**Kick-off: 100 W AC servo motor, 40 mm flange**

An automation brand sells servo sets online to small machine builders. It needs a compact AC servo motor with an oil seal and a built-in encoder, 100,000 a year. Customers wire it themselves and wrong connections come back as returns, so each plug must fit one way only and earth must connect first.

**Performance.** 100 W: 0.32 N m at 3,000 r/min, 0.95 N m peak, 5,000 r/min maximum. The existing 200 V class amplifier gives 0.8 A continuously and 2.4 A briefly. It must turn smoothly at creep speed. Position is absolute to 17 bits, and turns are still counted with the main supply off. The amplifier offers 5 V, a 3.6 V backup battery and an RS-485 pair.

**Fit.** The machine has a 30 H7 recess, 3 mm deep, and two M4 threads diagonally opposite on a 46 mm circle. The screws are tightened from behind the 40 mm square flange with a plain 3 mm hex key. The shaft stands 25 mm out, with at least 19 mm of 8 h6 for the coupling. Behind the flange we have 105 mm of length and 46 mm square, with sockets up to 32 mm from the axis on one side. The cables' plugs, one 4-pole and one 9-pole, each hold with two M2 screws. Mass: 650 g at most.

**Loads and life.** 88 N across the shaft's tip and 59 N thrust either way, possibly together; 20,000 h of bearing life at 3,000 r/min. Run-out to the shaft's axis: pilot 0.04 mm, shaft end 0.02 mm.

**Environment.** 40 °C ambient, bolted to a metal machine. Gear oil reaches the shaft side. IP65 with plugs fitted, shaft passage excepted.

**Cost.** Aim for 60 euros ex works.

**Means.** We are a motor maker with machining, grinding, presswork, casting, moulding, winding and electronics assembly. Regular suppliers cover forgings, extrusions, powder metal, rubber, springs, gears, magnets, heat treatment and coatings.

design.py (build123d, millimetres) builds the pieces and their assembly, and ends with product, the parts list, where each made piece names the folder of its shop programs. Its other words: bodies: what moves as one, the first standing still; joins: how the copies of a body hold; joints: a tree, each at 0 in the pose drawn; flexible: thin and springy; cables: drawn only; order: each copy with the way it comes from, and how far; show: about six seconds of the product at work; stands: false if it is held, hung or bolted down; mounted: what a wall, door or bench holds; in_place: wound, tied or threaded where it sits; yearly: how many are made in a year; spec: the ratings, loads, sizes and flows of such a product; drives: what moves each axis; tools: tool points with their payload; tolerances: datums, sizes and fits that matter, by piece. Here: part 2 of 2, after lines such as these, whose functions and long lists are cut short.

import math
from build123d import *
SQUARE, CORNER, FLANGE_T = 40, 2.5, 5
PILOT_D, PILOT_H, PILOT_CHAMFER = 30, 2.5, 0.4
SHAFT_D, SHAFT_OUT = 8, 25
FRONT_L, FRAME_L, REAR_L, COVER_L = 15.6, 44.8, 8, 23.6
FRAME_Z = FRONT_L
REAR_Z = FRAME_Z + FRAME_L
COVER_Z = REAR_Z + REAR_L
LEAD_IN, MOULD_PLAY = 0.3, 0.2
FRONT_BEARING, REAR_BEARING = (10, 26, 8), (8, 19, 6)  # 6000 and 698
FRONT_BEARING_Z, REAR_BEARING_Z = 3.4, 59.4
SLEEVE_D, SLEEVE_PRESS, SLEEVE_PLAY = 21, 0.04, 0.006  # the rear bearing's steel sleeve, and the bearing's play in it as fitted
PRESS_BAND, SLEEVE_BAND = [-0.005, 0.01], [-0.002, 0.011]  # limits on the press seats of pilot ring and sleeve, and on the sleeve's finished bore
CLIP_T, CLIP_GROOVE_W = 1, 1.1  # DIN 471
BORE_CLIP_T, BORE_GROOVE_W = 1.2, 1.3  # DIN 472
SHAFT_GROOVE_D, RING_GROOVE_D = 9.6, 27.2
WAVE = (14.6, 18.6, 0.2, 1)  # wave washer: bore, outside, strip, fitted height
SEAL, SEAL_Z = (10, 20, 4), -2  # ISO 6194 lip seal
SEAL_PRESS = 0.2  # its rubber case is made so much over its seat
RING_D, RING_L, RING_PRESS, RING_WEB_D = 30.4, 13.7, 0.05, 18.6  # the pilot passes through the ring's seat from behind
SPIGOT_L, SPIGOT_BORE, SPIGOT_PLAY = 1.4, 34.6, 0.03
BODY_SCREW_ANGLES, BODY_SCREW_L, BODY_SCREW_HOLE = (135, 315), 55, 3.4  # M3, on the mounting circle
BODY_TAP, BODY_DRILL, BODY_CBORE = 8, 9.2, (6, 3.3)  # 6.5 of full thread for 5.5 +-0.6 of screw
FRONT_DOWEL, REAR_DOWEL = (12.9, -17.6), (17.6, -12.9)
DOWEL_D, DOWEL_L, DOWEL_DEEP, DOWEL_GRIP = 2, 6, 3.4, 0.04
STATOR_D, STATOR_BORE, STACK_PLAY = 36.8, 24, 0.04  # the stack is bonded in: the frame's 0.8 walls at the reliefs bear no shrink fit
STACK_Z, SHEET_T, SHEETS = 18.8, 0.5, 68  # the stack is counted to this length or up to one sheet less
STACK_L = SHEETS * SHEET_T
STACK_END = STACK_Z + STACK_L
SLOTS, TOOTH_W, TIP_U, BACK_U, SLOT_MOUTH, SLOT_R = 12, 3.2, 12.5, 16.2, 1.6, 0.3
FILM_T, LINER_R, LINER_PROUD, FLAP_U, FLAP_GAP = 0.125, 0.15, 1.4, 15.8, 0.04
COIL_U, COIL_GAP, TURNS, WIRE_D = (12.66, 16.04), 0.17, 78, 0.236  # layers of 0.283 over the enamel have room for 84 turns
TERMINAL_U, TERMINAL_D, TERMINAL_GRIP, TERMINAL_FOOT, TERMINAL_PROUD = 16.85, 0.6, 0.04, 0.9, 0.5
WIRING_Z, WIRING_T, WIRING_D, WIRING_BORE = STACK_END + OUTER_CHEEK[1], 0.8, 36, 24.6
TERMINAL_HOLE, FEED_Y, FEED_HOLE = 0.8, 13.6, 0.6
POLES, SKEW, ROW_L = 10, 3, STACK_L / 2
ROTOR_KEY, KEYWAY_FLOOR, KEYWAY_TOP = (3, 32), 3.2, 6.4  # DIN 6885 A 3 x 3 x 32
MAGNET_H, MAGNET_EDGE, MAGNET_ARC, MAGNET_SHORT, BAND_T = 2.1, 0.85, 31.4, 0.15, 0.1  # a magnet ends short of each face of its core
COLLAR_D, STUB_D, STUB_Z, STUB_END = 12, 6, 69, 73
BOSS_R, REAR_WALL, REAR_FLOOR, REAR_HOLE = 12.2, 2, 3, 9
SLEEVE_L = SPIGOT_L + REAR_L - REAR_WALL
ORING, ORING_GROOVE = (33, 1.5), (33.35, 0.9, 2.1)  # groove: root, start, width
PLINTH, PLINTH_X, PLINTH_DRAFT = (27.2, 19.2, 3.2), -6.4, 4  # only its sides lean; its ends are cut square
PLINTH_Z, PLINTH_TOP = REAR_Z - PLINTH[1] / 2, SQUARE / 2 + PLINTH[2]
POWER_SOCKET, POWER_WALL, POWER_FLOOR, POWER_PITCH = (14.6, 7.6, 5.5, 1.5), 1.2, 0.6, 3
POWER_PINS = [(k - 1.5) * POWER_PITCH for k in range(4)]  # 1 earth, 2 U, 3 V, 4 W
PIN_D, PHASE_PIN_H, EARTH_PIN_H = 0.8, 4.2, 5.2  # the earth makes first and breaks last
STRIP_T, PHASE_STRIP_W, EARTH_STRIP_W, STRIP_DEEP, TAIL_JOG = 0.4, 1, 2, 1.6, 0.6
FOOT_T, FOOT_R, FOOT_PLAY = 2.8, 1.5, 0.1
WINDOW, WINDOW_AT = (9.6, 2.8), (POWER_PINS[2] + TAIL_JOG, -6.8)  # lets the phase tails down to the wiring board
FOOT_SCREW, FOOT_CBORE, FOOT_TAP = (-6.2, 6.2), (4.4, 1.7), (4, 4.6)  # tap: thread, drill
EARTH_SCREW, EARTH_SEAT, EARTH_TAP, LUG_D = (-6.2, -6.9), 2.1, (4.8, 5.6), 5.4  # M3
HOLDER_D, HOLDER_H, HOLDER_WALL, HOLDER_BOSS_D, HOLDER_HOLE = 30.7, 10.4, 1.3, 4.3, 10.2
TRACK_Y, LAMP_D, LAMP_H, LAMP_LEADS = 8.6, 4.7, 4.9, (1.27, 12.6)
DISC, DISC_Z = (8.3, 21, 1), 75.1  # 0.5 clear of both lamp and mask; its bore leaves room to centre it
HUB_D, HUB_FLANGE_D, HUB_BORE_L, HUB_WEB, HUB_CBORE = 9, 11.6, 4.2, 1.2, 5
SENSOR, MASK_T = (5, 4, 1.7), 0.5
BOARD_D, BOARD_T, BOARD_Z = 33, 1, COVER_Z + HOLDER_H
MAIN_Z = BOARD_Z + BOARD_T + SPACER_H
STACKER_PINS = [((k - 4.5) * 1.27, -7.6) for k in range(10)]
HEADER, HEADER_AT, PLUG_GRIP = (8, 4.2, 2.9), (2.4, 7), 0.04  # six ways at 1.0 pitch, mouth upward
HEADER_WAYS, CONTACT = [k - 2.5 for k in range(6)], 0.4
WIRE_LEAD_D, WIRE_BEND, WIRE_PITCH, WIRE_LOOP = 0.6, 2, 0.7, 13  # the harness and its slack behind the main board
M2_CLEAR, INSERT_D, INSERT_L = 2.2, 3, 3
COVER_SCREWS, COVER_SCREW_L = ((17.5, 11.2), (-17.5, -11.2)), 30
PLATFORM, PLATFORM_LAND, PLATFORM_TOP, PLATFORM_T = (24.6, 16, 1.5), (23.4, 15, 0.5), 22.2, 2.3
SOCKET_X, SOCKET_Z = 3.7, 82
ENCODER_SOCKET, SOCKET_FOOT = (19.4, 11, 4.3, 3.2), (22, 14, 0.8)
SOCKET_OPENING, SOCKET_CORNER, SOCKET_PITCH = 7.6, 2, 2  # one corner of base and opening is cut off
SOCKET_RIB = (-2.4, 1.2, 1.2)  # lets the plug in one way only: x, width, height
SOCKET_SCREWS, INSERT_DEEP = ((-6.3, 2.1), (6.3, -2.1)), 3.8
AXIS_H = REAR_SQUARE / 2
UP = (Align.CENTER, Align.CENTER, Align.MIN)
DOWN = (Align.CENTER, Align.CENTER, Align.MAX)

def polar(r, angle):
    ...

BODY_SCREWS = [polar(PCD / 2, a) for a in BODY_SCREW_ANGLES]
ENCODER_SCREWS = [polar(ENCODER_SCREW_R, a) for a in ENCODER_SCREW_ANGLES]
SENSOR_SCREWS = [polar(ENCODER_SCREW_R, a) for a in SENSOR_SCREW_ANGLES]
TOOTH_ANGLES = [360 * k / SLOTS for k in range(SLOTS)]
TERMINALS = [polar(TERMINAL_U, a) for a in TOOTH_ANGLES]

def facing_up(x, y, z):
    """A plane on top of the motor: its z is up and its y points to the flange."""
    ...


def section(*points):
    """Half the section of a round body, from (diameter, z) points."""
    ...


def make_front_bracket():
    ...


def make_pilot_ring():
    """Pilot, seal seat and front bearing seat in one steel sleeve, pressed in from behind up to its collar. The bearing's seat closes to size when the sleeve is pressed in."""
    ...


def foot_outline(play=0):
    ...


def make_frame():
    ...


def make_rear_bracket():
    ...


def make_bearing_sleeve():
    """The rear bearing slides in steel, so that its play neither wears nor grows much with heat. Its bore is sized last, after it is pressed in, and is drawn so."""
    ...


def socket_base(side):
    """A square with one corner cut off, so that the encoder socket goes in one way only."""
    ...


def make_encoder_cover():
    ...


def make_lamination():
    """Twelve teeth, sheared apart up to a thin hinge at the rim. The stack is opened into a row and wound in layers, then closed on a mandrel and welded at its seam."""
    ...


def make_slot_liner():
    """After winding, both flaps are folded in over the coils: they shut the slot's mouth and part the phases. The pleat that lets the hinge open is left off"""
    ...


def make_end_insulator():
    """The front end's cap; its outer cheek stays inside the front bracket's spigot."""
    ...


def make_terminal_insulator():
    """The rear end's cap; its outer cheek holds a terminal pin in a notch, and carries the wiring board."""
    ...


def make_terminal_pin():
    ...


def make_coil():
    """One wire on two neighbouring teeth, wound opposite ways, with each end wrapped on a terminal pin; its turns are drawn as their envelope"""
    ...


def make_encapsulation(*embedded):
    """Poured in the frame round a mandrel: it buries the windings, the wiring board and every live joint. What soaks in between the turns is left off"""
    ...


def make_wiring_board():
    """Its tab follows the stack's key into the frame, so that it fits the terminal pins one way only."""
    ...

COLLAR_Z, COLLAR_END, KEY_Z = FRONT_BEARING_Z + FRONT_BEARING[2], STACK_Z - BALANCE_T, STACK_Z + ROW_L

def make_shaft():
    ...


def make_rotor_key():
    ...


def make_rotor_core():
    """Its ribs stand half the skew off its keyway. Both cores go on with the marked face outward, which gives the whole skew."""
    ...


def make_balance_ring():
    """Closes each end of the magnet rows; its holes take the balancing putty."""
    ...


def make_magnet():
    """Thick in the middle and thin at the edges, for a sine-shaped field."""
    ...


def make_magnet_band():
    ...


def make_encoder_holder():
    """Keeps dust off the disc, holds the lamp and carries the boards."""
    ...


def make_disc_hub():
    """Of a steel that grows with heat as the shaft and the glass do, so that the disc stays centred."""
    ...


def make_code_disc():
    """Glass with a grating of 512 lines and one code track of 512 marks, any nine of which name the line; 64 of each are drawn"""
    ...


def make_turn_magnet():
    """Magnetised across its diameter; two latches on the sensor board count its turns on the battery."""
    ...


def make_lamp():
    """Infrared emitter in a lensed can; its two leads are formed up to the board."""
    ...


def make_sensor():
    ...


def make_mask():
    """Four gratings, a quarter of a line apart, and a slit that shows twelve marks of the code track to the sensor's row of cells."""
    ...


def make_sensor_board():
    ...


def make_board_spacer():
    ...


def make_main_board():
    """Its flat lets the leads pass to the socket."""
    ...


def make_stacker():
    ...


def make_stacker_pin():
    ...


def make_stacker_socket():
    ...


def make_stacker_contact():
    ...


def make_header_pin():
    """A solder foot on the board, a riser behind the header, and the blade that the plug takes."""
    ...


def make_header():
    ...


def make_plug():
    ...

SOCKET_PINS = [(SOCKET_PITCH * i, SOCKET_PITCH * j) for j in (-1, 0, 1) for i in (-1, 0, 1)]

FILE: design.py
def make_power_socket():
    """Moulded round its four contacts. Its foot lies flush in the plinth, and a finger takes the phase tails down through the frame's wall."""
    width, depth, height, radius = POWER_SOCKET
    with BuildPart() as socket:
        with BuildSketch():
            with Locations(WINDOW_AT):
                SlotOverall(*[size - 2 * FOOT_PLAY for size in WINDOW])
        extrude(amount=-SQUARE / 4)
        with Locations((-PLINTH_X, 0, -PLINTH_TOP)):
            Cylinder(STATOR_D / 2, PLINTH[1], rotation=(90, 0, 0), mode=Mode.SUBTRACT)
        chamfer(socket.faces().sort_by(Axis.Z)[0].edges(), LEAD_IN)  # leads the finger into its window
        extrude(foot_outline(), amount=FOOT_T, dir=(0, 0, -1))
        with BuildSketch():
            RectangleRounded(width, depth, radius)
        extrude(amount=height)
        # Mouth with a polarising rib, and the foot's screw hole, whose counterbore is open to the foot's edge
        with BuildSketch(Plane.XY.offset(height)):
            RectangleRounded(width - 2 * POWER_WALL, depth - 2 * POWER_WALL, 0.8)
            with Locations((POWER_PINS[0] + POWER_PITCH / 2, depth / 2 - POWER_WALL)):
                Rectangle(1, 1.6, mode=Mode.SUBTRACT)
        extrude(amount=POWER_FLOOR - height, mode=Mode.SUBTRACT)
        with Locations(FOOT_SCREW):
            Cylinder(M2_CLEAR / 2, FOOT_T, align=DOWN, mode=Mode.SUBTRACT)
            Cylinder(FOOT_CBORE[0] / 2, FOOT_CBORE[1], align=DOWN, mode=Mode.SUBTRACT)
            Box(FOOT_CBORE[0], FOOT_CBORE[0], FOOT_CBORE[1], align=(Align.CENTER, Align.MIN, Align.MAX), mode=Mode.SUBTRACT)
        with Locations(*[(x, 0) for x in POWER_PINS[1:]]):
            add(make_power_pin(), mode=Mode.SUBTRACT)
        add(make_earth_terminal(), mode=Mode.SUBTRACT)
    return socket.part


def make_power_pin():
    """A phase contact: the pin, a strip inside the socket's foot, and a tail that lies on the wiring board's rear face."""
    half, board = PHASE_STRIP_W / 2, PLINTH_Z - WIRING_Z - WIRING_T
    with BuildPart() as pin:
        with Locations((0, 0, -STRIP_DEEP)):
            Cylinder(PIN_D / 2, STRIP_DEEP + PHASE_PIN_H, align=UP)
        chamfer(pin.edges().sort_by(Axis.Z)[-1], 0.2)
        with BuildSketch(Plane.XY.offset(-STRIP_DEEP)):
            Polygon((half, half), (-half, half), (TAIL_JOG - half, board), (TAIL_JOG + half, board), align=None)
        extrude(amount=STRIP_T)
        with Locations((TAIL_JOG, board, STRIP_T - STRIP_DEEP)):
            Box(PHASE_STRIP_W, STRIP_T, PLINTH_TOP - STRIP_DEEP + STRIP_T - FEED_Y + FEED_HOLE, align=(Align.CENTER, Align.MAX, Align.MAX))
        chamfer(pin.edges().filter_by(Axis.X).group_by(Axis.Z)[0].sort_by(Axis.Y)[-1], 0.3)
    return pin.part


def make_earth_terminal():
    """The earth contact: a longer pin, a strip of 0.8 mm2, and a lug whose teeth bite into the frame's bare seat and lock the screw."""
    pin = (POWER_PINS[0], 0)
    with BuildPart() as terminal:
        with Locations((*pin, -EARTH_SEAT)):
            Cylinder(PIN_D / 2, EARTH_SEAT + EARTH_PIN_H, align=UP)
        chamfer(terminal.edges().sort_by(Axis.Z)[-1], 0.2)
        with BuildSketch(Plane.XY.offset(-EARTH_SEAT)):
            SlotArc(Edge.make_line(pin, EARTH_SCREW), EARTH_STRIP_W)
            with Locations(EARTH_SCREW):
                Circle(LUG_D / 2)
                Circle(1.6, mode=Mode.SUBTRACT)
                with PolarLocations(1.6, 6):
                    Rectangle(0.8, 0.4, mode=Mode.SUBTRACT)
        extrude(amount=STRIP_T, dir=(0, 0, 1))
    return terminal.part


def make_encoder_socket():
    width, depth, height, radius = ENCODER_SOCKET
    foot = SOCKET_FOOT[2]
    with BuildPart() as socket:
        with BuildSketch():
            RectangleRounded(*SOCKET_FOOT[:2], 1.5)
        extrude(amount=foot)
        with BuildSketch(Plane.XY.offset(foot)):
            RectangleRounded(width, depth, radius)
            RectangleRounded(width - 2, depth - 2, radius - 1, mode=Mode.SUBTRACT)
            with Locations((SOCKET_RIB[0], depth / 2 - 1)):
                Rectangle(*SOCKET_RIB[1:], align=(Align.CENTER, Align.MAX))
        extrude(amount=height)
        # Base in the cover's opening, and two M2 bushes for the plug's screws
        with BuildSketch():
            add(socket_base(SOCKET_OPENING - MOULD_PLAY))
        extrude(amount=-1.5)
        with Locations(*[(x, -y, foot) for x, y in SOCKET_SCREWS]):
            Cylinder(1.8, height - 1, align=UP)
            Cylinder(1, height - 1, align=UP, mode=Mode.SUBTRACT)
        with Locations(*SOCKET_SCREWS):
            Hole(1.2)
        with Locations(*SOCKET_PINS):
            Hole(0.3)
    return socket.part


def make_encoder_pin():
    with BuildPart() as pin:
        Cylinder(0.3, 7.5, align=UP)
        chamfer(pin.edges().sort_by(Axis.Z)[-1], 0.15)
    return pin.part


# ================================================================ Standard parts


def make_inner_ring(bore, outside, width):
    with BuildPart() as ring:
        Cylinder((bore + 0.32 * (outside - bore)) / 2, width, align=UP)
        Hole(bore / 2)
        chamfer(ring.edges().filter_by(GeomType.CIRCLE).group_by(SortBy.RADIUS)[0], LEAD_IN)
        with Locations((0, 0, width / 2)):
            Torus((bore + outside) / 4, (outside - bore) / 8 + 0.02, mode=Mode.SUBTRACT)
    return ring.part


def make_outer_ring(bore, outside, width):
    """With its shields; its row of balls is drawn as a bead"""
    with BuildPart() as ring:
        Cylinder(outside / 2, width, align=UP)
        chamfer(ring.edges().filter_by(GeomType.CIRCLE), LEAD_IN)
        Hole((bore + 0.32 * (outside - bore)) / 2 + 0.3)
        with Locations((0, 0, width / 2)):
            Torus((bore + outside) / 4, (outside - bore) / 8)
    return ring.part


def make_bore_clip():
    """DIN 472, 26 x 1.2."""
    with BuildPart() as clip:
        with BuildSketch():
            Circle(RING_GROOVE_D / 2)
            with Locations((0, 0.6)):
                Circle(11.3, mode=Mode.SUBTRACT)
            with Locations((-3.4, 10.6), (3.4, 10.6)):
                Circle(1.8)
                Circle(0.9, mode=Mode.SUBTRACT)
            Rectangle(3.6, RING_GROOVE_D, align=(Align.CENTER, Align.MIN), mode=Mode.SUBTRACT)
        extrude(amount=BORE_CLIP_T)
    return clip.part


def make_shaft_clip():
    """DIN 471, 10 x 1."""
    with BuildPart() as clip:
        with BuildSketch():
            with Locations((0, -0.4)):
                Circle(6.2)
            with Locations((-1.9, 6.2), (1.9, 6.2)):
                Circle(1.5)
                Circle(0.7, mode=Mode.SUBTRACT)
            Circle(SHAFT_GROOVE_D / 2, mode=Mode.SUBTRACT)
            Rectangle(1.2, 10, align=(Align.CENTER, Align.MIN), mode=Mode.SUBTRACT)
        extrude(amount=CLIP_T)
    return clip.part


def make_wave_washer():
    """Three waves, 1.7 high when free; drawn 0.1 into the bearing and into the seat's floor."""
    bore, outside, strip, height = WAVE
    rise = (height + 0.2 - strip) / 2
    rims = [Edge.make_spline([(*polar(d / 2, a), rise - 0.1 + polar(rise, 3 * a)[0]) for a in range(0, 360, 10)], periodic=True, parameters=list(range(37))) for d in (bore, outside)]
    with BuildPart() as washer:
        add(Solid.extrude(Face.make_surface_from_curves(*rims), (0, 0, strip)))
    return washer.part


def make_oil_seal():
    """Its open side faces outward, toward the oil; the lip is drawn 0.1 into the shaft."""
    bore, outside, width = SEAL[0], SEAL[1] + SEAL_PRESS, SEAL[2]
    with BuildPart() as seal:
        with BuildSketch(Plane.XZ) as half:
            Polygon((outside / 2, 0), (outside / 2, width), (bore / 2 + 0.4, width), (bore / 2 + 0.4, width - 1), (bore / 2 - 0.1, 1.6), (bore / 2 + 0.7, 0.6),
                    (7.1, 0.6), (7.1, width - 1.2), (8.3, width - 1.2), (8.3, 0), align=None)
            fillet([v for v in half.vertices() if v.X > 7 and v.Y < width - 0.5], LEAD_IN)
        revolve(axis=Axis.Z)
    return seal.part


def make_o_ring():
    with BuildPart() as ring:
        Torus((ORING[0] + ORING[1]) / 2, ORING[1] / 2)
    return ring.part


def make_cap_screw(d, length):
    """ISO 4762."""
    head, key = {2: (3.8, 1.5), 2.5: (4.5, 2), 3: (5.5, 2.5)}[d]
    with BuildPart() as screw:
        revolve(section((0, -length), (0.76 * d, -length), (d, 0.12 * d - length), (d, 0), (head, 0), (head, 0.9 * d), (head - 0.16 * d, d), (0, d)), Axis.Z)
        with BuildSketch(Plane.XY.offset(d)):
            RegularPolygon(key / 2, 6, major_radius=False)
        extrude(amount=-0.55 * d, mode=Mode.SUBTRACT)
    return screw.part


def make_pan_screw(length):
    """ISO 7045, M2."""
    d, head, height = 2, 4, 1.6
    with BuildPart() as screw:
        revolve(section((0, -length), (0.76 * d, -length), (d, 0.12 * d - length), (d, 0), (head, 0), (head, 0.5 * height), (0.85 * head, 0.8 * height), (0.6 * head, height), (0, height)), Axis.Z)
        with BuildSketch(Plane.XY.offset(height)):
            Rectangle(2, 0.5)
            Rectangle(0.5, 2)
        extrude(amount=-0.95, mode=Mode.SUBTRACT)
    return screw.part


def make_button_screw(length):
    """ISO 7380, M3."""
    d, head, height, key = 3, 5.7, 1.65, 2
    with BuildPart() as screw:
        revolve(section((0, -length), (0.76 * d, -length), (d, 0.12 * d - length), (d, 0), (head, 0), (head, 0.2 * height), (0.75 * head, 0.7 * height), (0.45 * head, height), (0, height)), Axis.Z)
        with BuildSketch(Plane.XY.offset(height)):
            RegularPolygon(key / 2, 6, major_radius=False)
        extrude(amount=-1.1, mode=Mode.SUBTRACT)
    return screw.part


def make_dowel():
    """ISO 8752, as fitted. It grips the bare holes of both frame and bracket, and so earths the bracket."""
    with BuildPart() as dowel:
        Cylinder((DOWEL_D + DOWEL_GRIP) / 2, DOWEL_L, align=UP)
        chamfer(dowel.edges().filter_by(GeomType.CIRCLE), 0.2)
        Hole(DOWEL_D / 2 - 0.4)
        Box(DOWEL_D, 0.1, DOWEL_L, align=(Align.MIN, Align.CENTER, Align.MIN), mode=Mode.SUBTRACT)
    return dowel.part


def make_insert():
    with BuildPart() as insert:
        Cylinder(INSERT_D / 2, INSERT_L, align=DOWN)
        Hole(1)
    return insert.part


# ================================================================ Assembly

MOTOR = Plane(origin=(0, 0, AXIS_H), x_dir=(-1, 0, 0), z_dir=(0, 1, 0)).location
PLINTH_PLACE = facing_up(PLINTH_X, PLINTH_TOP, PLINTH_Z).location
ON_PLINTH = MOTOR * PLINTH_PLACE
ON_PLATFORM = MOTOR * facing_up(SOCKET_X, PLATFORM_TOP, SOCKET_Z).location
POLE_ANGLES = [(row, (row - 0.5) * SKEW + 360 * k / POLES) for row in (0, 1) for k in range(POLES)]
PIN_TAIL = -3  # the encoder pins' solder ends, under the platform's top


def station(z, x=0, y=0, turn=0):
    return MOTOR * Location((x, y, z), (0, 0, turn))


if __name__ == "__main__":
    lamination, liner, coil, core, magnet = make_lamination(), make_slot_liner(), make_coil(), make_rotor_core(), make_magnet()
    front_cap, rear_cap, terminal_pin, power_pin = make_end_insulator(), make_terminal_insulator(), make_terminal_pin(), make_power_pin()
    body_screw, cover_screw, board_screw, sensor_screw = make_cap_screw(3, BODY_SCREW_L), make_cap_screw(2, COVER_SCREW_L), make_pan_screw(20), make_pan_screw(16)
    short_screw, stacker_pin, stacker_contact, header_pin = make_pan_screw(4), make_stacker_pin(), make_stacker_contact(), make_header_pin()
    balance_ring, dowel, insert, encoder_pin = make_balance_ring(), make_dowel(), make_insert(), make_encoder_pin()
    # What the resin is poured round
    front_caps = [Pos(0, 0, STACK_Z) * Rot(0, 0, a) * Rot(180, 0, 0) * front_cap for a in TOOTH_ANGLES]
    rear_caps = [Pos(0, 0, STACK_END) * Rot(0, 0, a) * rear_cap for a in TOOTH_ANGLES]
    terminal_pins = [Pos(*at, STACK_END + TERMINAL_FOOT) * terminal_pin for at in TERMINALS]
    coils = [Pos(0, 0, STACK_Z + STACK_L / 2) * Rot(0, 0, a) * coil for a in TOOTH_ANGLES[::2]]
    wiring_board = Pos(0, 0, WIRING_Z) * make_wiring_board()
    power_pins = [PLINTH_PLACE * Pos(x, 0) * power_pin for x in POWER_PINS[1:]]
    assembly = Compound(children=[
        station(0) * make_front_bracket(),  # Front bracket-1
        station(0) * make_pilot_ring(),  # Pilot ring-1
        station(SEAL_Z) * make_oil_seal(),  # Oil seal-1
        station(FRONT_BEARING_Z) * make_outer_ring(*FRONT_BEARING),  # Front bearing outer ring-1
        station(FRONT_BEARING_Z) * make_inner_ring(*FRONT_BEARING),  # Front bearing inner ring-1
        station(COLLAR_Z) * make_bore_clip(),  # Bore circlip-1
        station(FRONT_BEARING_Z - CLIP_T) * make_shaft_clip(),  # Shaft circlip-1
        station(0) * make_shaft(),  # Shaft-1
        station(KEY_Z, KEYWAY_FLOOR) * make_rotor_key(),  # Rotor key-1
        station(KEY_Z) * Rot(180, 0, 0) * core,  # Rotor core-1
        station(KEY_Z) * core,  # Rotor core-2
        *[station(STACK_Z + row * ROW_L + MAGNET_SHORT, turn=a) * magnet for row, a in POLE_ANGLES],  # Magnet
        station(STACK_Z) * make_magnet_band(),  # Magnet band-1
        *[station(z) * balance_ring for z in (COLLAR_END, STACK_END)],  # Balance ring
        station(REAR_BEARING_Z) * make_outer_ring(*REAR_BEARING),  # Rear bearing outer ring-1
        station(REAR_BEARING_Z) * make_inner_ring(*REAR_BEARING),  # Rear bearing inner ring-1
        station(REAR_BEARING_Z + REAR_BEARING[2]) * make_wave_washer(),  # Wave washer-1
        station(FRAME_Z) * make_frame(),  # Frame-1
        *[station(STACK_Z + k * SHEET_T) * lamination for k in range(SHEETS)],  # Lamination
        *[station(STACK_Z - LINER_PROUD, turn=a) * liner for a in TOOTH_ANGLES],  # Slot liner
        *[MOTOR * cap for cap in front_caps],  # End insulator
        *[MOTOR * cap for cap in rear_caps],  # Terminal insulator
        *[MOTOR * pin for pin in terminal_pins],  # Terminal pin
        *[MOTOR * pair for pair in coils],  # Coil
        MOTOR * wiring_board,  # Wiring board-1
        MOTOR * make_encapsulation(front_caps, rear_caps, coils, terminal_pins, wiring_board, power_pins),  # Encapsulation-1
        station(REAR_Z) * make_rear_bracket(),  # Rear bracket-1
        station(REAR_Z - SPIGOT_L) * make_bearing_sleeve(),  # Bearing sleeve-1
        *[station(z - DOWEL_L / 2, *at) * dowel for z, at in ((FRAME_Z, FRONT_DOWEL), (REAR_Z, REAR_DOWEL))],  # Dowel
        *[station(COVER_Z - BODY_CBORE[1], *at) * body_screw for at in BODY_SCREWS],  # Body screw
        ON_PLINTH * make_power_socket(),  # Power socket-1
        *[MOTOR * pin for pin in power_pins],  # Power pin
        ON_PLINTH * make_earth_terminal(),  # Earth terminal-1
        ON_PLINTH * Pos(*EARTH_SCREW, STRIP_T - EARTH_SEAT) * make_button_screw(4),  # Earth screw-1
        ON_PLINTH * Pos(*FOOT_SCREW, -FOOT_CBORE[1]) * short_screw,  # Plinth screw-1
        station(COVER_Z) * make_encoder_holder(),  # Encoder holder-1
        station(COVER_Z + HOLDER_WALL, 0, TRACK_Y) * make_lamp(),  # Encoder lamp-1
        station(STUB_Z) * make_disc_hub(),  # Disc hub-1
        station(DISC_Z) * make_code_disc(),  # Code disc-1
        station(DISC_Z + DISC[2]) * make_turn_magnet(),  # Turn magnet-1
        station(STUB_Z + HUB_BORE_L + HUB_WEB) * make_cap_screw(2.5, 6),  # Hub screw-1
        station(BOARD_Z) * make_sensor_board(),  # Sensor board-1
        station(BOARD_Z, 0, TRACK_Y) * make_sensor(),  # Photo sensor-1
        station(BOARD_Z - SENSOR[2], 0, TRACK_Y) * make_mask(),  # Fixed mask-1
        *[station(BOARD_Z + BOARD_T, *at) * sensor_screw for at in SENSOR_SCREWS],  # Sensor screw
        station(BOARD_Z + BOARD_T) * make_board_spacer(),  # Board spacer-1
        station(BOARD_Z + BOARD_T) * make_stacker(),  # Board stacker-1
        *[station(BOARD_Z + BOARD_T, *at) * stacker_pin for at in STACKER_PINS],  # Stacker pin
        station(MAIN_Z) * make_stacker_socket(),  # Stacker socket-1
        *[station(MAIN_Z, *at) * stacker_contact for at in STACKER_PINS],  # Stacker contact
        station(MAIN_Z) * make_main_board(),  # Main board-1
        *[station(MAIN_Z + BOARD_T, *at) * board_screw for at in ENCODER_SCREWS],  # Board screw
        station(MAIN_Z + BOARD_T, *HEADER_AT) * make_header(),  # Lead header-1
        *[station(MAIN_Z + BOARD_T, *HEADER_AT) * Pos(x, 0) * header_pin for x in HEADER_WAYS],  # Header pin
        station(MAIN_Z + BOARD_T, *HEADER_AT) * make_plug(),  # Lead plug-1
        station(COVER_Z + ORING_GROOVE[1] + ORING_GROOVE[2] / 2) * make_o_ring(),  # Cover O-ring-1
        station(COVER_Z) * make_encoder_cover(),  # Encoder cover-1
        *[station(COVER_Z + COVER_L, *at) * cover_screw for at in COVER_SCREWS],  # Cover screw
        *[ON_PLATFORM * Pos(*at) * insert for at in SOCKET_SCREWS],  # Socket insert
        ON_PLATFORM * make_encoder_socket(),  # Encoder socket-1
        *[ON_PLATFORM * Pos(*at, PIN_TAIL) * encoder_pin for at in SOCKET_PINS],  # Encoder pin
        *[ON_PLATFORM * Pos(*at, SOCKET_FOOT[2]) * short_screw for at in SOCKET_SCREWS],  # Socket screw
    ])

BACK, FORWARD, ABOVE = [0, 1, 0], [0, -1, 0], [0, 0, 1]


def copies(name, count):
    return [f"{name}-{k + 1}" for k in range(count)]


def put(names, way, travel):
    return {"put": [names] if isinstance(names, str) else names, "from": way, "travel": travel}


def via(place, point, heading):
    """A point of a cable's way, with its heading, from the coordinates of a place on the motor."""
    at, ahead = (place * Pos(*point)).position, (place * Pos(Vector(*point) + Vector(*heading))).position
    return ["stator", [round(v, 2) for v in at], [round(v, 2) for v in ahead - at]]


def course(place, x, y, level, heading, *legs):
    """A level stretch of a lead's way. A leg is a length, or a radius and an angle to the left."""
    points = []
    for leg in legs:
        steps = math.ceil(abs(leg[1]) / 90) if isinstance(leg, tuple) else 1
        turn = leg[1] / steps if isinstance(leg, tuple) else 0
        for _ in range(steps):
            dx, dy = polar(2 * polar(leg[0], abs(turn) / 2)[1] if turn else leg, heading + turn / 2)
            x, y, heading = x + dx, y + dy, heading + turn
            points.append(via(place, (x, y, level), (*polar(1, heading), 0)))
    return points


def encoder_lead(way, colour):
    """From the plug over the main board's back and round to the socket: slack to plug it in with the cover drawn off."""
    x, (px, py) = HEADER_AT[0] + HEADER_WAYS[way], SOCKET_PINS[5 - way]
    mouth, level = HEADER_AT[1] + HEADER[1] / 2 + 0.8, MAIN_Z + BOARD_T + HEADER[2] / 2
    back, top, first, second = level + 2 * WIRE_BEND, mouth + WIRE_BEND + 1 + way * WIRE_PITCH, WIRE_BEND + way, WIRE_BEND + way * WIRE_PITCH
    return {"d": WIRE_LEAD_D, "finish": f"{colour} plastic", "through": [
        via(MOTOR, (x, mouth, level), (0, 1, 0)), via(MOTOR, (x, mouth + WIRE_BEND, level + WIRE_BEND), (0, 0, 1)), via(MOTOR, (x, mouth, back), (0, -1, 0)),
        *course(MOTOR, x, mouth, back, 270, WIRE_LOOP, (first, -180), WIRE_LOOP + 1, (second, -90), SOCKET_X + px - WIRE_BEND - x + 2 * first - second),
        via(MOTOR, (SOCKET_X + px, top, back - WIRE_BEND), (0, 0, -1)), via(ON_PLATFORM, (px, py, PIN_TAIL), (0, 0, 1))]}


def thread(d, pitch, start, end):
    return {"male": False, "d": d, "pitch": pitch, "from": list(start), "to": list(end)}


LAMINATIONS, MAGNETS, COILS, LINERS = copies("Lamination", SHEETS), copies("Magnet", 2 * POLES), copies("Coil", SLOTS // 2), copies("Slot liner", SLOTS)
FRONT_CAPS, REAR_CAPS, TERMINAL_PINS = copies("End insulator", SLOTS), copies("Terminal insulator", SLOTS), copies("Terminal pin", SLOTS)
PHASE_PINS, BOARD_PINS, BOARD_CONTACTS = copies("Power pin", 3), copies("Stacker pin", len(STACKER_PINS)), copies("Stacker contact", len(STACKER_PINS))
POWER_UNIT, ENCODER_UNIT = "keyed power socket 4-pole 250 V 3 A IP65, with board tails and leading earth", "keyed encoder socket 9-pole 30 V 1 A IP65"
STACKER_UNIT, RECEPTACLE_UNIT = "low pin header 10-way 1.27 pitch 1 A", "low socket strip 10-way 1.27 pitch 1 A"
HEADER_UNIT = "keyed header 6-way 1.0 pitch 1 A, side entry"

LOCKED = {"Body screw": 2 * ["Front bracket-1"], "Cover screw": 2 * ["Rear bracket-1"], "Board screw": 3 * ["Rear bracket-1"], "Sensor screw": 2 * ["Rear bracket-1"],
          "Plinth screw": ["Frame-1"], "Socket screw": copies("Socket insert", 2), "Hub screw": ["Shaft-1"]}

product = {
    "name": "AC servo motor, 40 mm flange, 100 W, with oil seal",
    "yearly": 100000,
    "pieces": {
        "Front bracket": {"folder": "front_bracket", "material": "aluminium A380", "finish": "aluminium"},
        "Pilot ring": {"folder": "pilot_ring", "material": "free-cutting steel 11SMnPb30", "finish": "#8c9aa0 zinc steel"},
        "Shaft": {"folder": "shaft", "material": "steel C45", "finish": "steel"},
        "Rotor core": {"folder": "rotor_core", "material": "sintered steel", "finish": "steel"},
        "Balance ring": {"folder": "balance_ring", "material": "brass C360", "finish": "brass"},
        "Frame": {"folder": "frame", "material": "aluminium 6061-T6", "finish": "#262726 paint"},
        "Lamination": {"folder": "lamination", "material": "electrical steel M400-50A", "finish": "steel"},
        "Slot liner": {"folder": "slot_liner", "material": "PET", "finish": "white plastic"},
        "End insulator": {"folder": "end_insulator", "material": "PBT-GF30 V0", "finish": "#d8d2bc plastic"},
        "Terminal insulator": {"folder": "terminal_insulator", "material": "PBT-GF30 V0", "finish": "#d8d2bc plastic"},
        "Wiring board": {"folder": "wiring_board", "material": "FR4", "finish": "green plastic"},
        "Rear bracket": {"folder": "rear_bracket", "material": "aluminium A380", "finish": "#0c0c0c paint"},
        "Bearing sleeve": {"folder": "bearing_sleeve", "material": "steel C45", "finish": "steel"},
        "Encoder holder": {"folder": "encoder_holder", "material": "PPS-GF40", "finish": "#3a3630 plastic"},
        "Disc hub": {"folder": "disc_hub", "material": "stainless steel 430", "finish": "steel"},
        "Sensor board": {"folder": "sensor_board", "material": "FR4", "finish": "green plastic"},
        "Main board": {"folder": "main_board", "material": "FR4", "finish": "green plastic"},
        "Board spacer": {"folder": "board_spacer", "material": "PPS-GF40", "finish": "#3a3630 plastic"},
        "Encoder cover": {"folder": "encoder_cover", "material": "PBT-GF30", "finish": "#121212 plastic"},
        # Wire, resin and tape are bought by the reel and the can; coils, encapsulation and band are formed in place
        "Coil": {"bought": f"enamelled copper wire {WIRE_D} grade 2, class 130, {TURNS} turns wound on each of two teeth", "material": "copper", "finish": "copper", "grams": 5.5},
        "Encapsulation": {"bought": "filled epoxy potting resin, class 130", "material": "epoxy", "finish": "#4a3826 plastic", "grams": 3.8},
        "Terminal pin": {"bought": "barbed coil-former terminal pin 0.6, tinned", "material": "phosphor bronze", "finish": "tin", "grams": 0.01},
        "Rotor key": {"bought": "parallel key DIN 6885 A 3 x 3 x 32", "material": "steel C45", "finish": "steel", "grams": 2.2},
        "Magnet": {"bought": "arc magnet NdFeB N45SH, nickel-plated", "material": "NdFeB", "finish": "nickel", "grams": 1.2},
        "Magnet band": {"bought": "glass-fibre banding tape with epoxy, 0.1 thick", "material": "glass fibre", "finish": "#c9b36a plastic", "grams": 0.5},
        "Front bearing outer ring": {"bought": "BEARING 6000"},
        "Front bearing inner ring": {"bought": "BEARING 6000"},
        "Rear bearing outer ring": {"bought": "BEARING 698"},
        "Rear bearing inner ring": {"bought": "BEARING 698"},
        "Bore circlip": {"bought": "circlip DIN 472 26 x 1.2", "material": "spring steel", "finish": "blackened steel", "grams": 1.7, "flexible": True},
        "Shaft circlip": {"bought": "circlip DIN 471 10 x 1", "material": "spring steel", "finish": "blackened steel", "grams": 0.4, "flexible": True},
        "Wave washer": {"bought": "wave washer for 19 mm bearings, 14.6 x 18.6 x 0.2, free height 1.7", "material": "spring steel", "finish": "blackened steel", "grams": 0.2, "flexible": True},
        "Oil seal": {"bought": "radial shaft oil seal 10 x 20 x 4 NBR", "material": "rubber NBR", "finish": "#2a2422 rubber", "grams": 1.8},
        "Cover O-ring": {"bought": "ORING 33x1.5", "material": "rubber NBR"},
        "Dowel": {"bought": "slotted spring pin ISO 8752 2 x 6", "material": "stainless spring steel 301", "finish": "steel", "grams": 0.09},
        "Body screw": {"bought": "ISO4762 M3x55"},
        "Cover screw": {"bought": "ISO4762 M2x30", "finish": "blackened steel"},
        "Hub screw": {"bought": "ISO4762 M2.5x6"},
        "Board screw": {"bought": "ISO7045 M2x20"},
        "Sensor screw": {"bought": "ISO7045 M2x16"},
        "Plinth screw": {"bought": "ISO7045 M2x4", "finish": "blackened steel"},
        "Earth screw": {"bought": "ISO7380 M3x4", "finish": "zinc steel"},
        "Socket screw": {"bought": "ISO7045 M2x4"},
        "Socket insert": {"bought": "INSERT M2x3"},

        "Earth terminal": {"bought": POWER_UNIT, "material": "phosphor bronze", "finish": "tin", "grams": 0.12},
        "Power socket": {"bought": POWER_UNIT, "material": "PBT-GF30 V0", "finish": "#24262a plastic", "grams": 1.7},
        "Power pin": {"bought": POWER_UNIT, "material": "brass", "finish": "gold", "grams": 0.08},
        "Encoder socket": {"bought": ENCODER_UNIT, "material": "PBT-GF30", "finish": "#14171c plastic", "grams": 1.5,
                           "threads": [thread(2, 0.4, (x, -y, SOCKET_FOOT[2] + ENCODER_SOCKET[2] - 1), (x, -y, SOCKET_FOOT[2])) for x, y in SOCKET_SCREWS]},
        "Encoder pin": {"bought": ENCODER_UNIT, "material": "brass", "finish": "gold", "grams": 0.02},
        "Code disc": {"bought": "encoder code disc, chrome on glass, 512 lines and a 9-bit serial code track", "material": "glass", "finish": "chrome", "grams": 0.75},
        "Turn magnet": {"bought": "ring magnet 8 x 11 x 1.5, bonded NdFeB, diametral", "material": "NdFeB", "finish": "#33353a plastic", "grams": 0.4},
        "Encoder lamp": {"bought": "infrared LED 850 nm 20 mA with collimating lens", "finish": "nickel", "grams": 0.3},
        "Photo sensor": {"bought": "photodiode array for encoders 3.3 V 10 mA, four phases and a row of cells for the code track", "finish": "black plastic", "grams": 0.1},
        "Fixed mask": {"bought": "encoder reticle, chrome on glass", "material": "glass", "finish": "chrome", "grams": 0.02},
        "Board stacker": {"bought": STACKER_UNIT, "material": "PA6", "finish": "black plastic", "grams": 0.03},
        "Stacker pin": {"bought": STACKER_UNIT, "material": "brass", "finish": "gold", "grams": 0.005},
        "Stacker socket": {"bought": RECEPTACLE_UNIT, "material": "PA6", "finish": "black plastic", "grams": 0.04},
        "Stacker contact": {"bought": RECEPTACLE_UNIT, "material": "phosphor bronze", "finish": "gold", "grams": 0.01},
        "Header pin": {"bought": HEADER_UNIT, "material": "brass", "finish": "tin", "grams": 0.008},
        "Lead header": {"bought": HEADER_UNIT, "material": "PA6", "finish": "#e6dfc8 plastic", "grams": 0.08},
        "Lead plug": {"bought": "keyed crimp plug 6-way 1.0 pitch 1 A", "material": "PA6", "finish": "white plastic", "grams": 0.1},
    },
    "bodies": {
        "stator": ["Front bracket-1"],
        "rotor": ["Shaft-1", "Rotor key-1", *copies("Rotor core", 2), *copies("Balance ring", 2), *MAGNETS, "Magnet band-1", "Front bearing inner ring-1", "Rear bearing inner ring-1", "Shaft circlip-1",
                  "Disc hub-1", "Code disc-1", "Turn magnet-1", "Hub screw-1"],
    },
    "joins": [
        ["Pilot ring-1", "Front bracket-1", "press"], ["Bearing sleeve-1", "Rear bracket-1", "press"], ["Oil seal-1", "Pilot ring-1", "press"],
        ["Front bearing outer ring-1", "Pilot ring-1", "glue"],  # retaining compound, so that it neither creeps nor uses the circlip's play
        ["Bore circlip-1", "Pilot ring-1", "snap"], ["Shaft circlip-1", "Shaft-1", "snap"],  # set in their grooves with pliers
        ["Front bearing inner ring-1", "Shaft-1", "press"], ["Rear bearing inner ring-1", "Shaft-1", "press"],
        # Cores and rings slide on with retaining compound, so that nothing is pressed against the magnets; the key carries the torque
        *[[piece, "Shaft-1", "glue"] for piece in ["Rotor key-1", *copies("Rotor core", 2), *copies("Balance ring", 2)]],
        *[[magnet, f"Rotor core-{k // POLES + 1}", "glue"] for k, magnet in enumerate(MAGNETS)],
        ["Magnet band-1", "Magnet-1", "glue"],
        *[[a, b, "weld"] for a, b in zip(LAMINATIONS, LAMINATIONS[1:])],  # laser seams along the grooves
        *[[sheet, "Frame-1", "glue"] for sheet in LAMINATIONS],  # retaining compound, cured cold; key and resin hold the stack too
        # The resin bonds the winding and its insulation, and seals the socket's foot into the frame
        *[[cap, LAMINATIONS[0], "glue"] for cap in FRONT_CAPS], *[[cap, LAMINATIONS[-1], "glue"] for cap in REAR_CAPS],
        *[[liner, COILS[k // 2], "glue"] for k, liner in enumerate(LINERS)],
        ["Encapsulation-1", "Frame-1", "glue"], ["Encapsulation-1", "Power socket-1", "glue"], ["Power socket-1", "Frame-1", "glue"],
        *[[coil, cap, "tie"] for coil, cap in zip(COILS, REAR_CAPS[::2])],
        *[[pin, cap, "press"] for pin, cap in zip(TERMINAL_PINS, REAR_CAPS)],
        *[[COILS[k // 2], pin, "solder"] for k, pin in enumerate(TERMINAL_PINS)],
        *[[pin, "Wiring board-1", "solder"] for pin in TERMINAL_PINS + PHASE_PINS],
        ["Dowel-1", "Front bracket-1", "press"], ["Dowel-1", "Frame-1", "press"], ["Dowel-2", "Rear bracket-1", "press"], ["Dowel-2", "Frame-1", "press"],
        # The inserts are knurled and melted in
        *[[insert, "Encoder cover-1", "press"] for insert in copies("Socket insert", 2)],
        # These joints are screwed, and closed by a liquid sealant that can be parted again
        ["Front bracket-1", "Frame-1", "glue"], ["Rear bracket-1", "Frame-1", "glue"],
        ["Encoder socket-1", "Encoder cover-1", "glue"],
        # These are threads, held by a low-strength thread locker
        *[[screw, piece, "glue"] for name, pieces in LOCKED.items() for screw, piece in zip(copies(name, len(pieces)), pieces)],
        ["Encoder lamp-1", "Encoder holder-1", "glue"], ["Encoder lamp-1", "Sensor board-1", "solder"],
        ["Disc hub-1", "Shaft-1", "glue"], ["Code disc-1", "Disc hub-1", "glue"], ["Turn magnet-1", "Disc hub-1", "glue"],
        ["Photo sensor-1", "Sensor board-1", "solder"], ["Fixed mask-1", "Photo sensor-1", "glue"],
        *[[pin, "Sensor board-1", "solder"] for pin in BOARD_PINS],
        *[[pin, "Main board-1", "solder"] for pin in copies("Header pin", 6) + BOARD_CONTACTS],
        # Plugs that hold by their contacts' springs and pull out by hand
        ["Lead plug-1", "Lead header-1", "press"], *[[*pair, "press"] for pair in zip(BOARD_PINS, BOARD_CONTACTS)],
    ],
    "joints": [{"name": "shaft", "type": "hinge", "on": "stator", "moves": "rotor", "at": [0, 0, AXIS_H], "axis": FORWARD}],
    # Warm, and after seal and iron losses: 0.32 N m at 0.8 A, 0.99 at 2.4 A; 5,000 r/min takes about 150 V
    "drives": [{"joint": "shaft", "by": ["Coil-1", "Magnet-1"], "rated": 0.32, "peak": 0.95, "speed": 30000, "brake": False}],
    "tools": [{"on": "Shaft-1", "at": [0, -SHAFT_OUT, AXIS_H], "payload_kg": 9}],
    # Motor: three-phase 112 V, 0.8 A rated, 2.4 A peak from the servo amplifier, by power pins 2, 3, 4, whose tails are soldered to the
    #   wiring board, and by the terminal pins to the coils in star. Earth: pin 1 by its strip and lug to its own M3 screw in the frame,
    #   and by the spring pins to both brackets.
    # Encoder: 5 V 0.1 A, ground, 3.6 V backup battery, the RS-485 pair and the shield from the amplifier, by the encoder socket and
    #   six leads to the plug on the main board. One 3.3 V regulator feeds lamp, sensor and line driver from the 5 V alone. A second feeds
    #   the controller and the two turn latches from either supply: they take about 15 uA from the battery, which is changed with the 5 V on.
    #   An SM712 TVS array beside the plug clamps the RS-485 pair to ground.
    # There is no brake and no fan; fuses, overload protection and the stop circuit are the amplifier's.
    "cables": [encoder_lead(k, colour) for k, colour in enumerate(("red", "black", "orange", "blue", "white", "grey"))],
    "order": [
        {"group": "rotor", "steps": [
            {"put": ["Shaft-1"]}, put("Balance ring-1", BACK, 60), put("Rotor key-1", [-1, 0, 0], 5), put("Rotor core-1", BACK, 60), put(MAGNETS[:POLES], BACK, 22),
            put("Rotor core-2", BACK, 40), put(MAGNETS[POLES:], BACK, 22), put("Balance ring-2", BACK, 22), {"put": ["Magnet band-1"], "in_place": "wound"},
            put(["Rear bearing inner ring-1", "Rear bearing outer ring-1"], BACK, 20)]},
        {"group": "winding", "steps": [
            {"put": LAMINATIONS[:1]}, *[put(sheet, BACK, 5) for sheet in LAMINATIONS[1:]],
            *[put(pieces[k::2], way, travel) for pieces, way, travel in ((FRONT_CAPS, FORWARD, 5), (LINERS, BACK, 40), (REAR_CAPS, BACK, 5)) for k in (0, 1)],
            put(TERMINAL_PINS, BACK, 5),
            {"put": COILS, "in_place": "wound"},  # with the stack opened at its hinges; it is then closed, and its seam welded
            put("Wiring board-1", BACK, 5)]},
        {"group": "stator", "steps": [
            {"put": ["Frame-1"]},
            put("@winding", BACK, 50),  # bonded on a mandrel that stops on the frame's rear end and holds the wiring board's rear face at the tails' level
            put(["Power socket-1", *PHASE_PINS, "Earth terminal-1"], ABOVE, 12),  # its tails are soldered from the frame's open rear end
            put(["Plinth screw-1", "Earth screw-1"], ABOVE, 12), {"put": ["Encapsulation-1"], "in_place": "poured"}]},
        {"group": "rear", "steps": [{"put": ["Rear bracket-1"]}, put("Bearing sleeve-1", FORWARD, 10),  # then fine-bored to size in the bracket, and washed
                                    put("Dowel-2", FORWARD, 8), put("Wave washer-1", FORWARD, 10)]},
        {"group": "board", "steps": [{"put": ["Sensor board-1"]}, put("Photo sensor-1", FORWARD, 5), put("Fixed mask-1", FORWARD, 5),
                                     put(["Board stacker-1", *BOARD_PINS], BACK, 5)]},
        {"group": "main", "steps": [{"put": ["Main board-1"]}, put(["Lead header-1", *copies("Header pin", 6)], BACK, 5),
                                    put(["Stacker socket-1", *BOARD_CONTACTS], FORWARD, 5)]},
        {"group": "cover", "steps": [{"put": ["Encoder cover-1"]}, put(copies("Socket insert", 2), ABOVE, 5),
                                     put(["Encoder socket-1", *copies("Encoder pin", 9)], ABOVE, 8), put(copies("Socket screw", 2), ABOVE, 12)]},
        {"put": ["Front bracket-1"]}, put("Pilot ring-1", BACK, 20), put(["Front bearing outer ring-1", "Front bearing inner ring-1"], BACK, 15),
        put("Bore circlip-1", BACK, 8), put("Dowel-1", BACK, 8), put("@rotor", BACK, 45), put("Shaft circlip-1", FORWARD, 32),
        put("@stator", BACK, 62), put("@rear", BACK, 18), put(copies("Body screw", 2), BACK, 62), put("Oil seal-1", FORWARD, 30),
        put("Encoder holder-1", BACK, 10), put("Encoder lamp-1", BACK, 14), put("Disc hub-1", BACK, 15), put("Hub screw-1", BACK, 15),
        put("Code disc-1", BACK, 8),  # pushed true to 0.003 under a microscope while the shaft turns in its own bearings, then cured by UV
        put("Turn magnet-1", BACK, 8),
        put("@board", BACK, 8), put(copies("Sensor screw", 2), BACK, 22),  # set for the best signal and screwed down; only then is the lamp soldered
        put("Board spacer-1", BACK, 8), put("@main", BACK, 8), put(copies("Board screw", 3), BACK, 26),
        put("Cover O-ring-1", BACK, 22), put("Lead plug-1", ABOVE, 12),  # the plug hangs on the cover's harness
        put("@cover", BACK, 22), put(copies("Cover screw", 2), BACK, 35),
    ],
    "show": [{"move": {"shaft": 90}, "seconds": 0.6}, {"move": {"shaft": 180}, "seconds": 0.6}, {"move": {"shaft": 360}, "seconds": 0.8},
             {"move": {"shaft": 1440}, "seconds": 2, "steady": True}, {"move": {"shaft": 0}, "seconds": 2}],
    "tolerances": {
        "Front bracket": {"features": [{"at": [RING_D / 2, 0, FLANGE_T], "size": "H6"}]},
        "Pilot ring": {"features": [{"at": [(RING_D + RING_PRESS) / 2, 0, RING_L / 2], "size": PRESS_BAND}, {"at": [PILOT_D / 2, 0, -PILOT_H / 2], "size": "h7"}]},
        "Shaft": {"features": [{"at": [SHAFT_D / 2, 0, -SHAFT_OUT / 2], "size": "h6"}]},
        "Rear bracket": {"features": [{"at": [SLEEVE_D / 2, 0, REAR_FLOOR], "size": "H6"}]},
        "Bearing sleeve": {"features": [{"at": [(SLEEVE_D + SLEEVE_PRESS) / 2, 0, SLEEVE_L / 2], "size": PRESS_BAND},
                                        {"at": [(REAR_BEARING[1] + SLEEVE_PLAY) / 2, 0, SLEEVE_L / 2], "size": SLEEVE_BAND}]},
    },
    "stands": False,
    "mounted": ["Front bracket-1"],  # by the machine's two M4 screws
    "spec": {
        "grams": 600, "size": [SQUARE, SHAFT_OUT + COVER_Z + COVER_L, None], "volts": 112, "watts": 100,
        "ip": 65,
        "mates": [["Front bracket-1", "PCD 46"]],
        "loads": [{"on": "Shaft-1", "newtons": 88, "way": [0, 0, -1], "at": [0, -SHAFT_OUT, AXIS_H]},
                  {"on": "Shaft-1", "newtons": 59, "way": BACK, "at": [0, -SHAFT_OUT, AXIS_H]}, {"joint": "shaft", "newton_metres": 0.95}],
    },
}
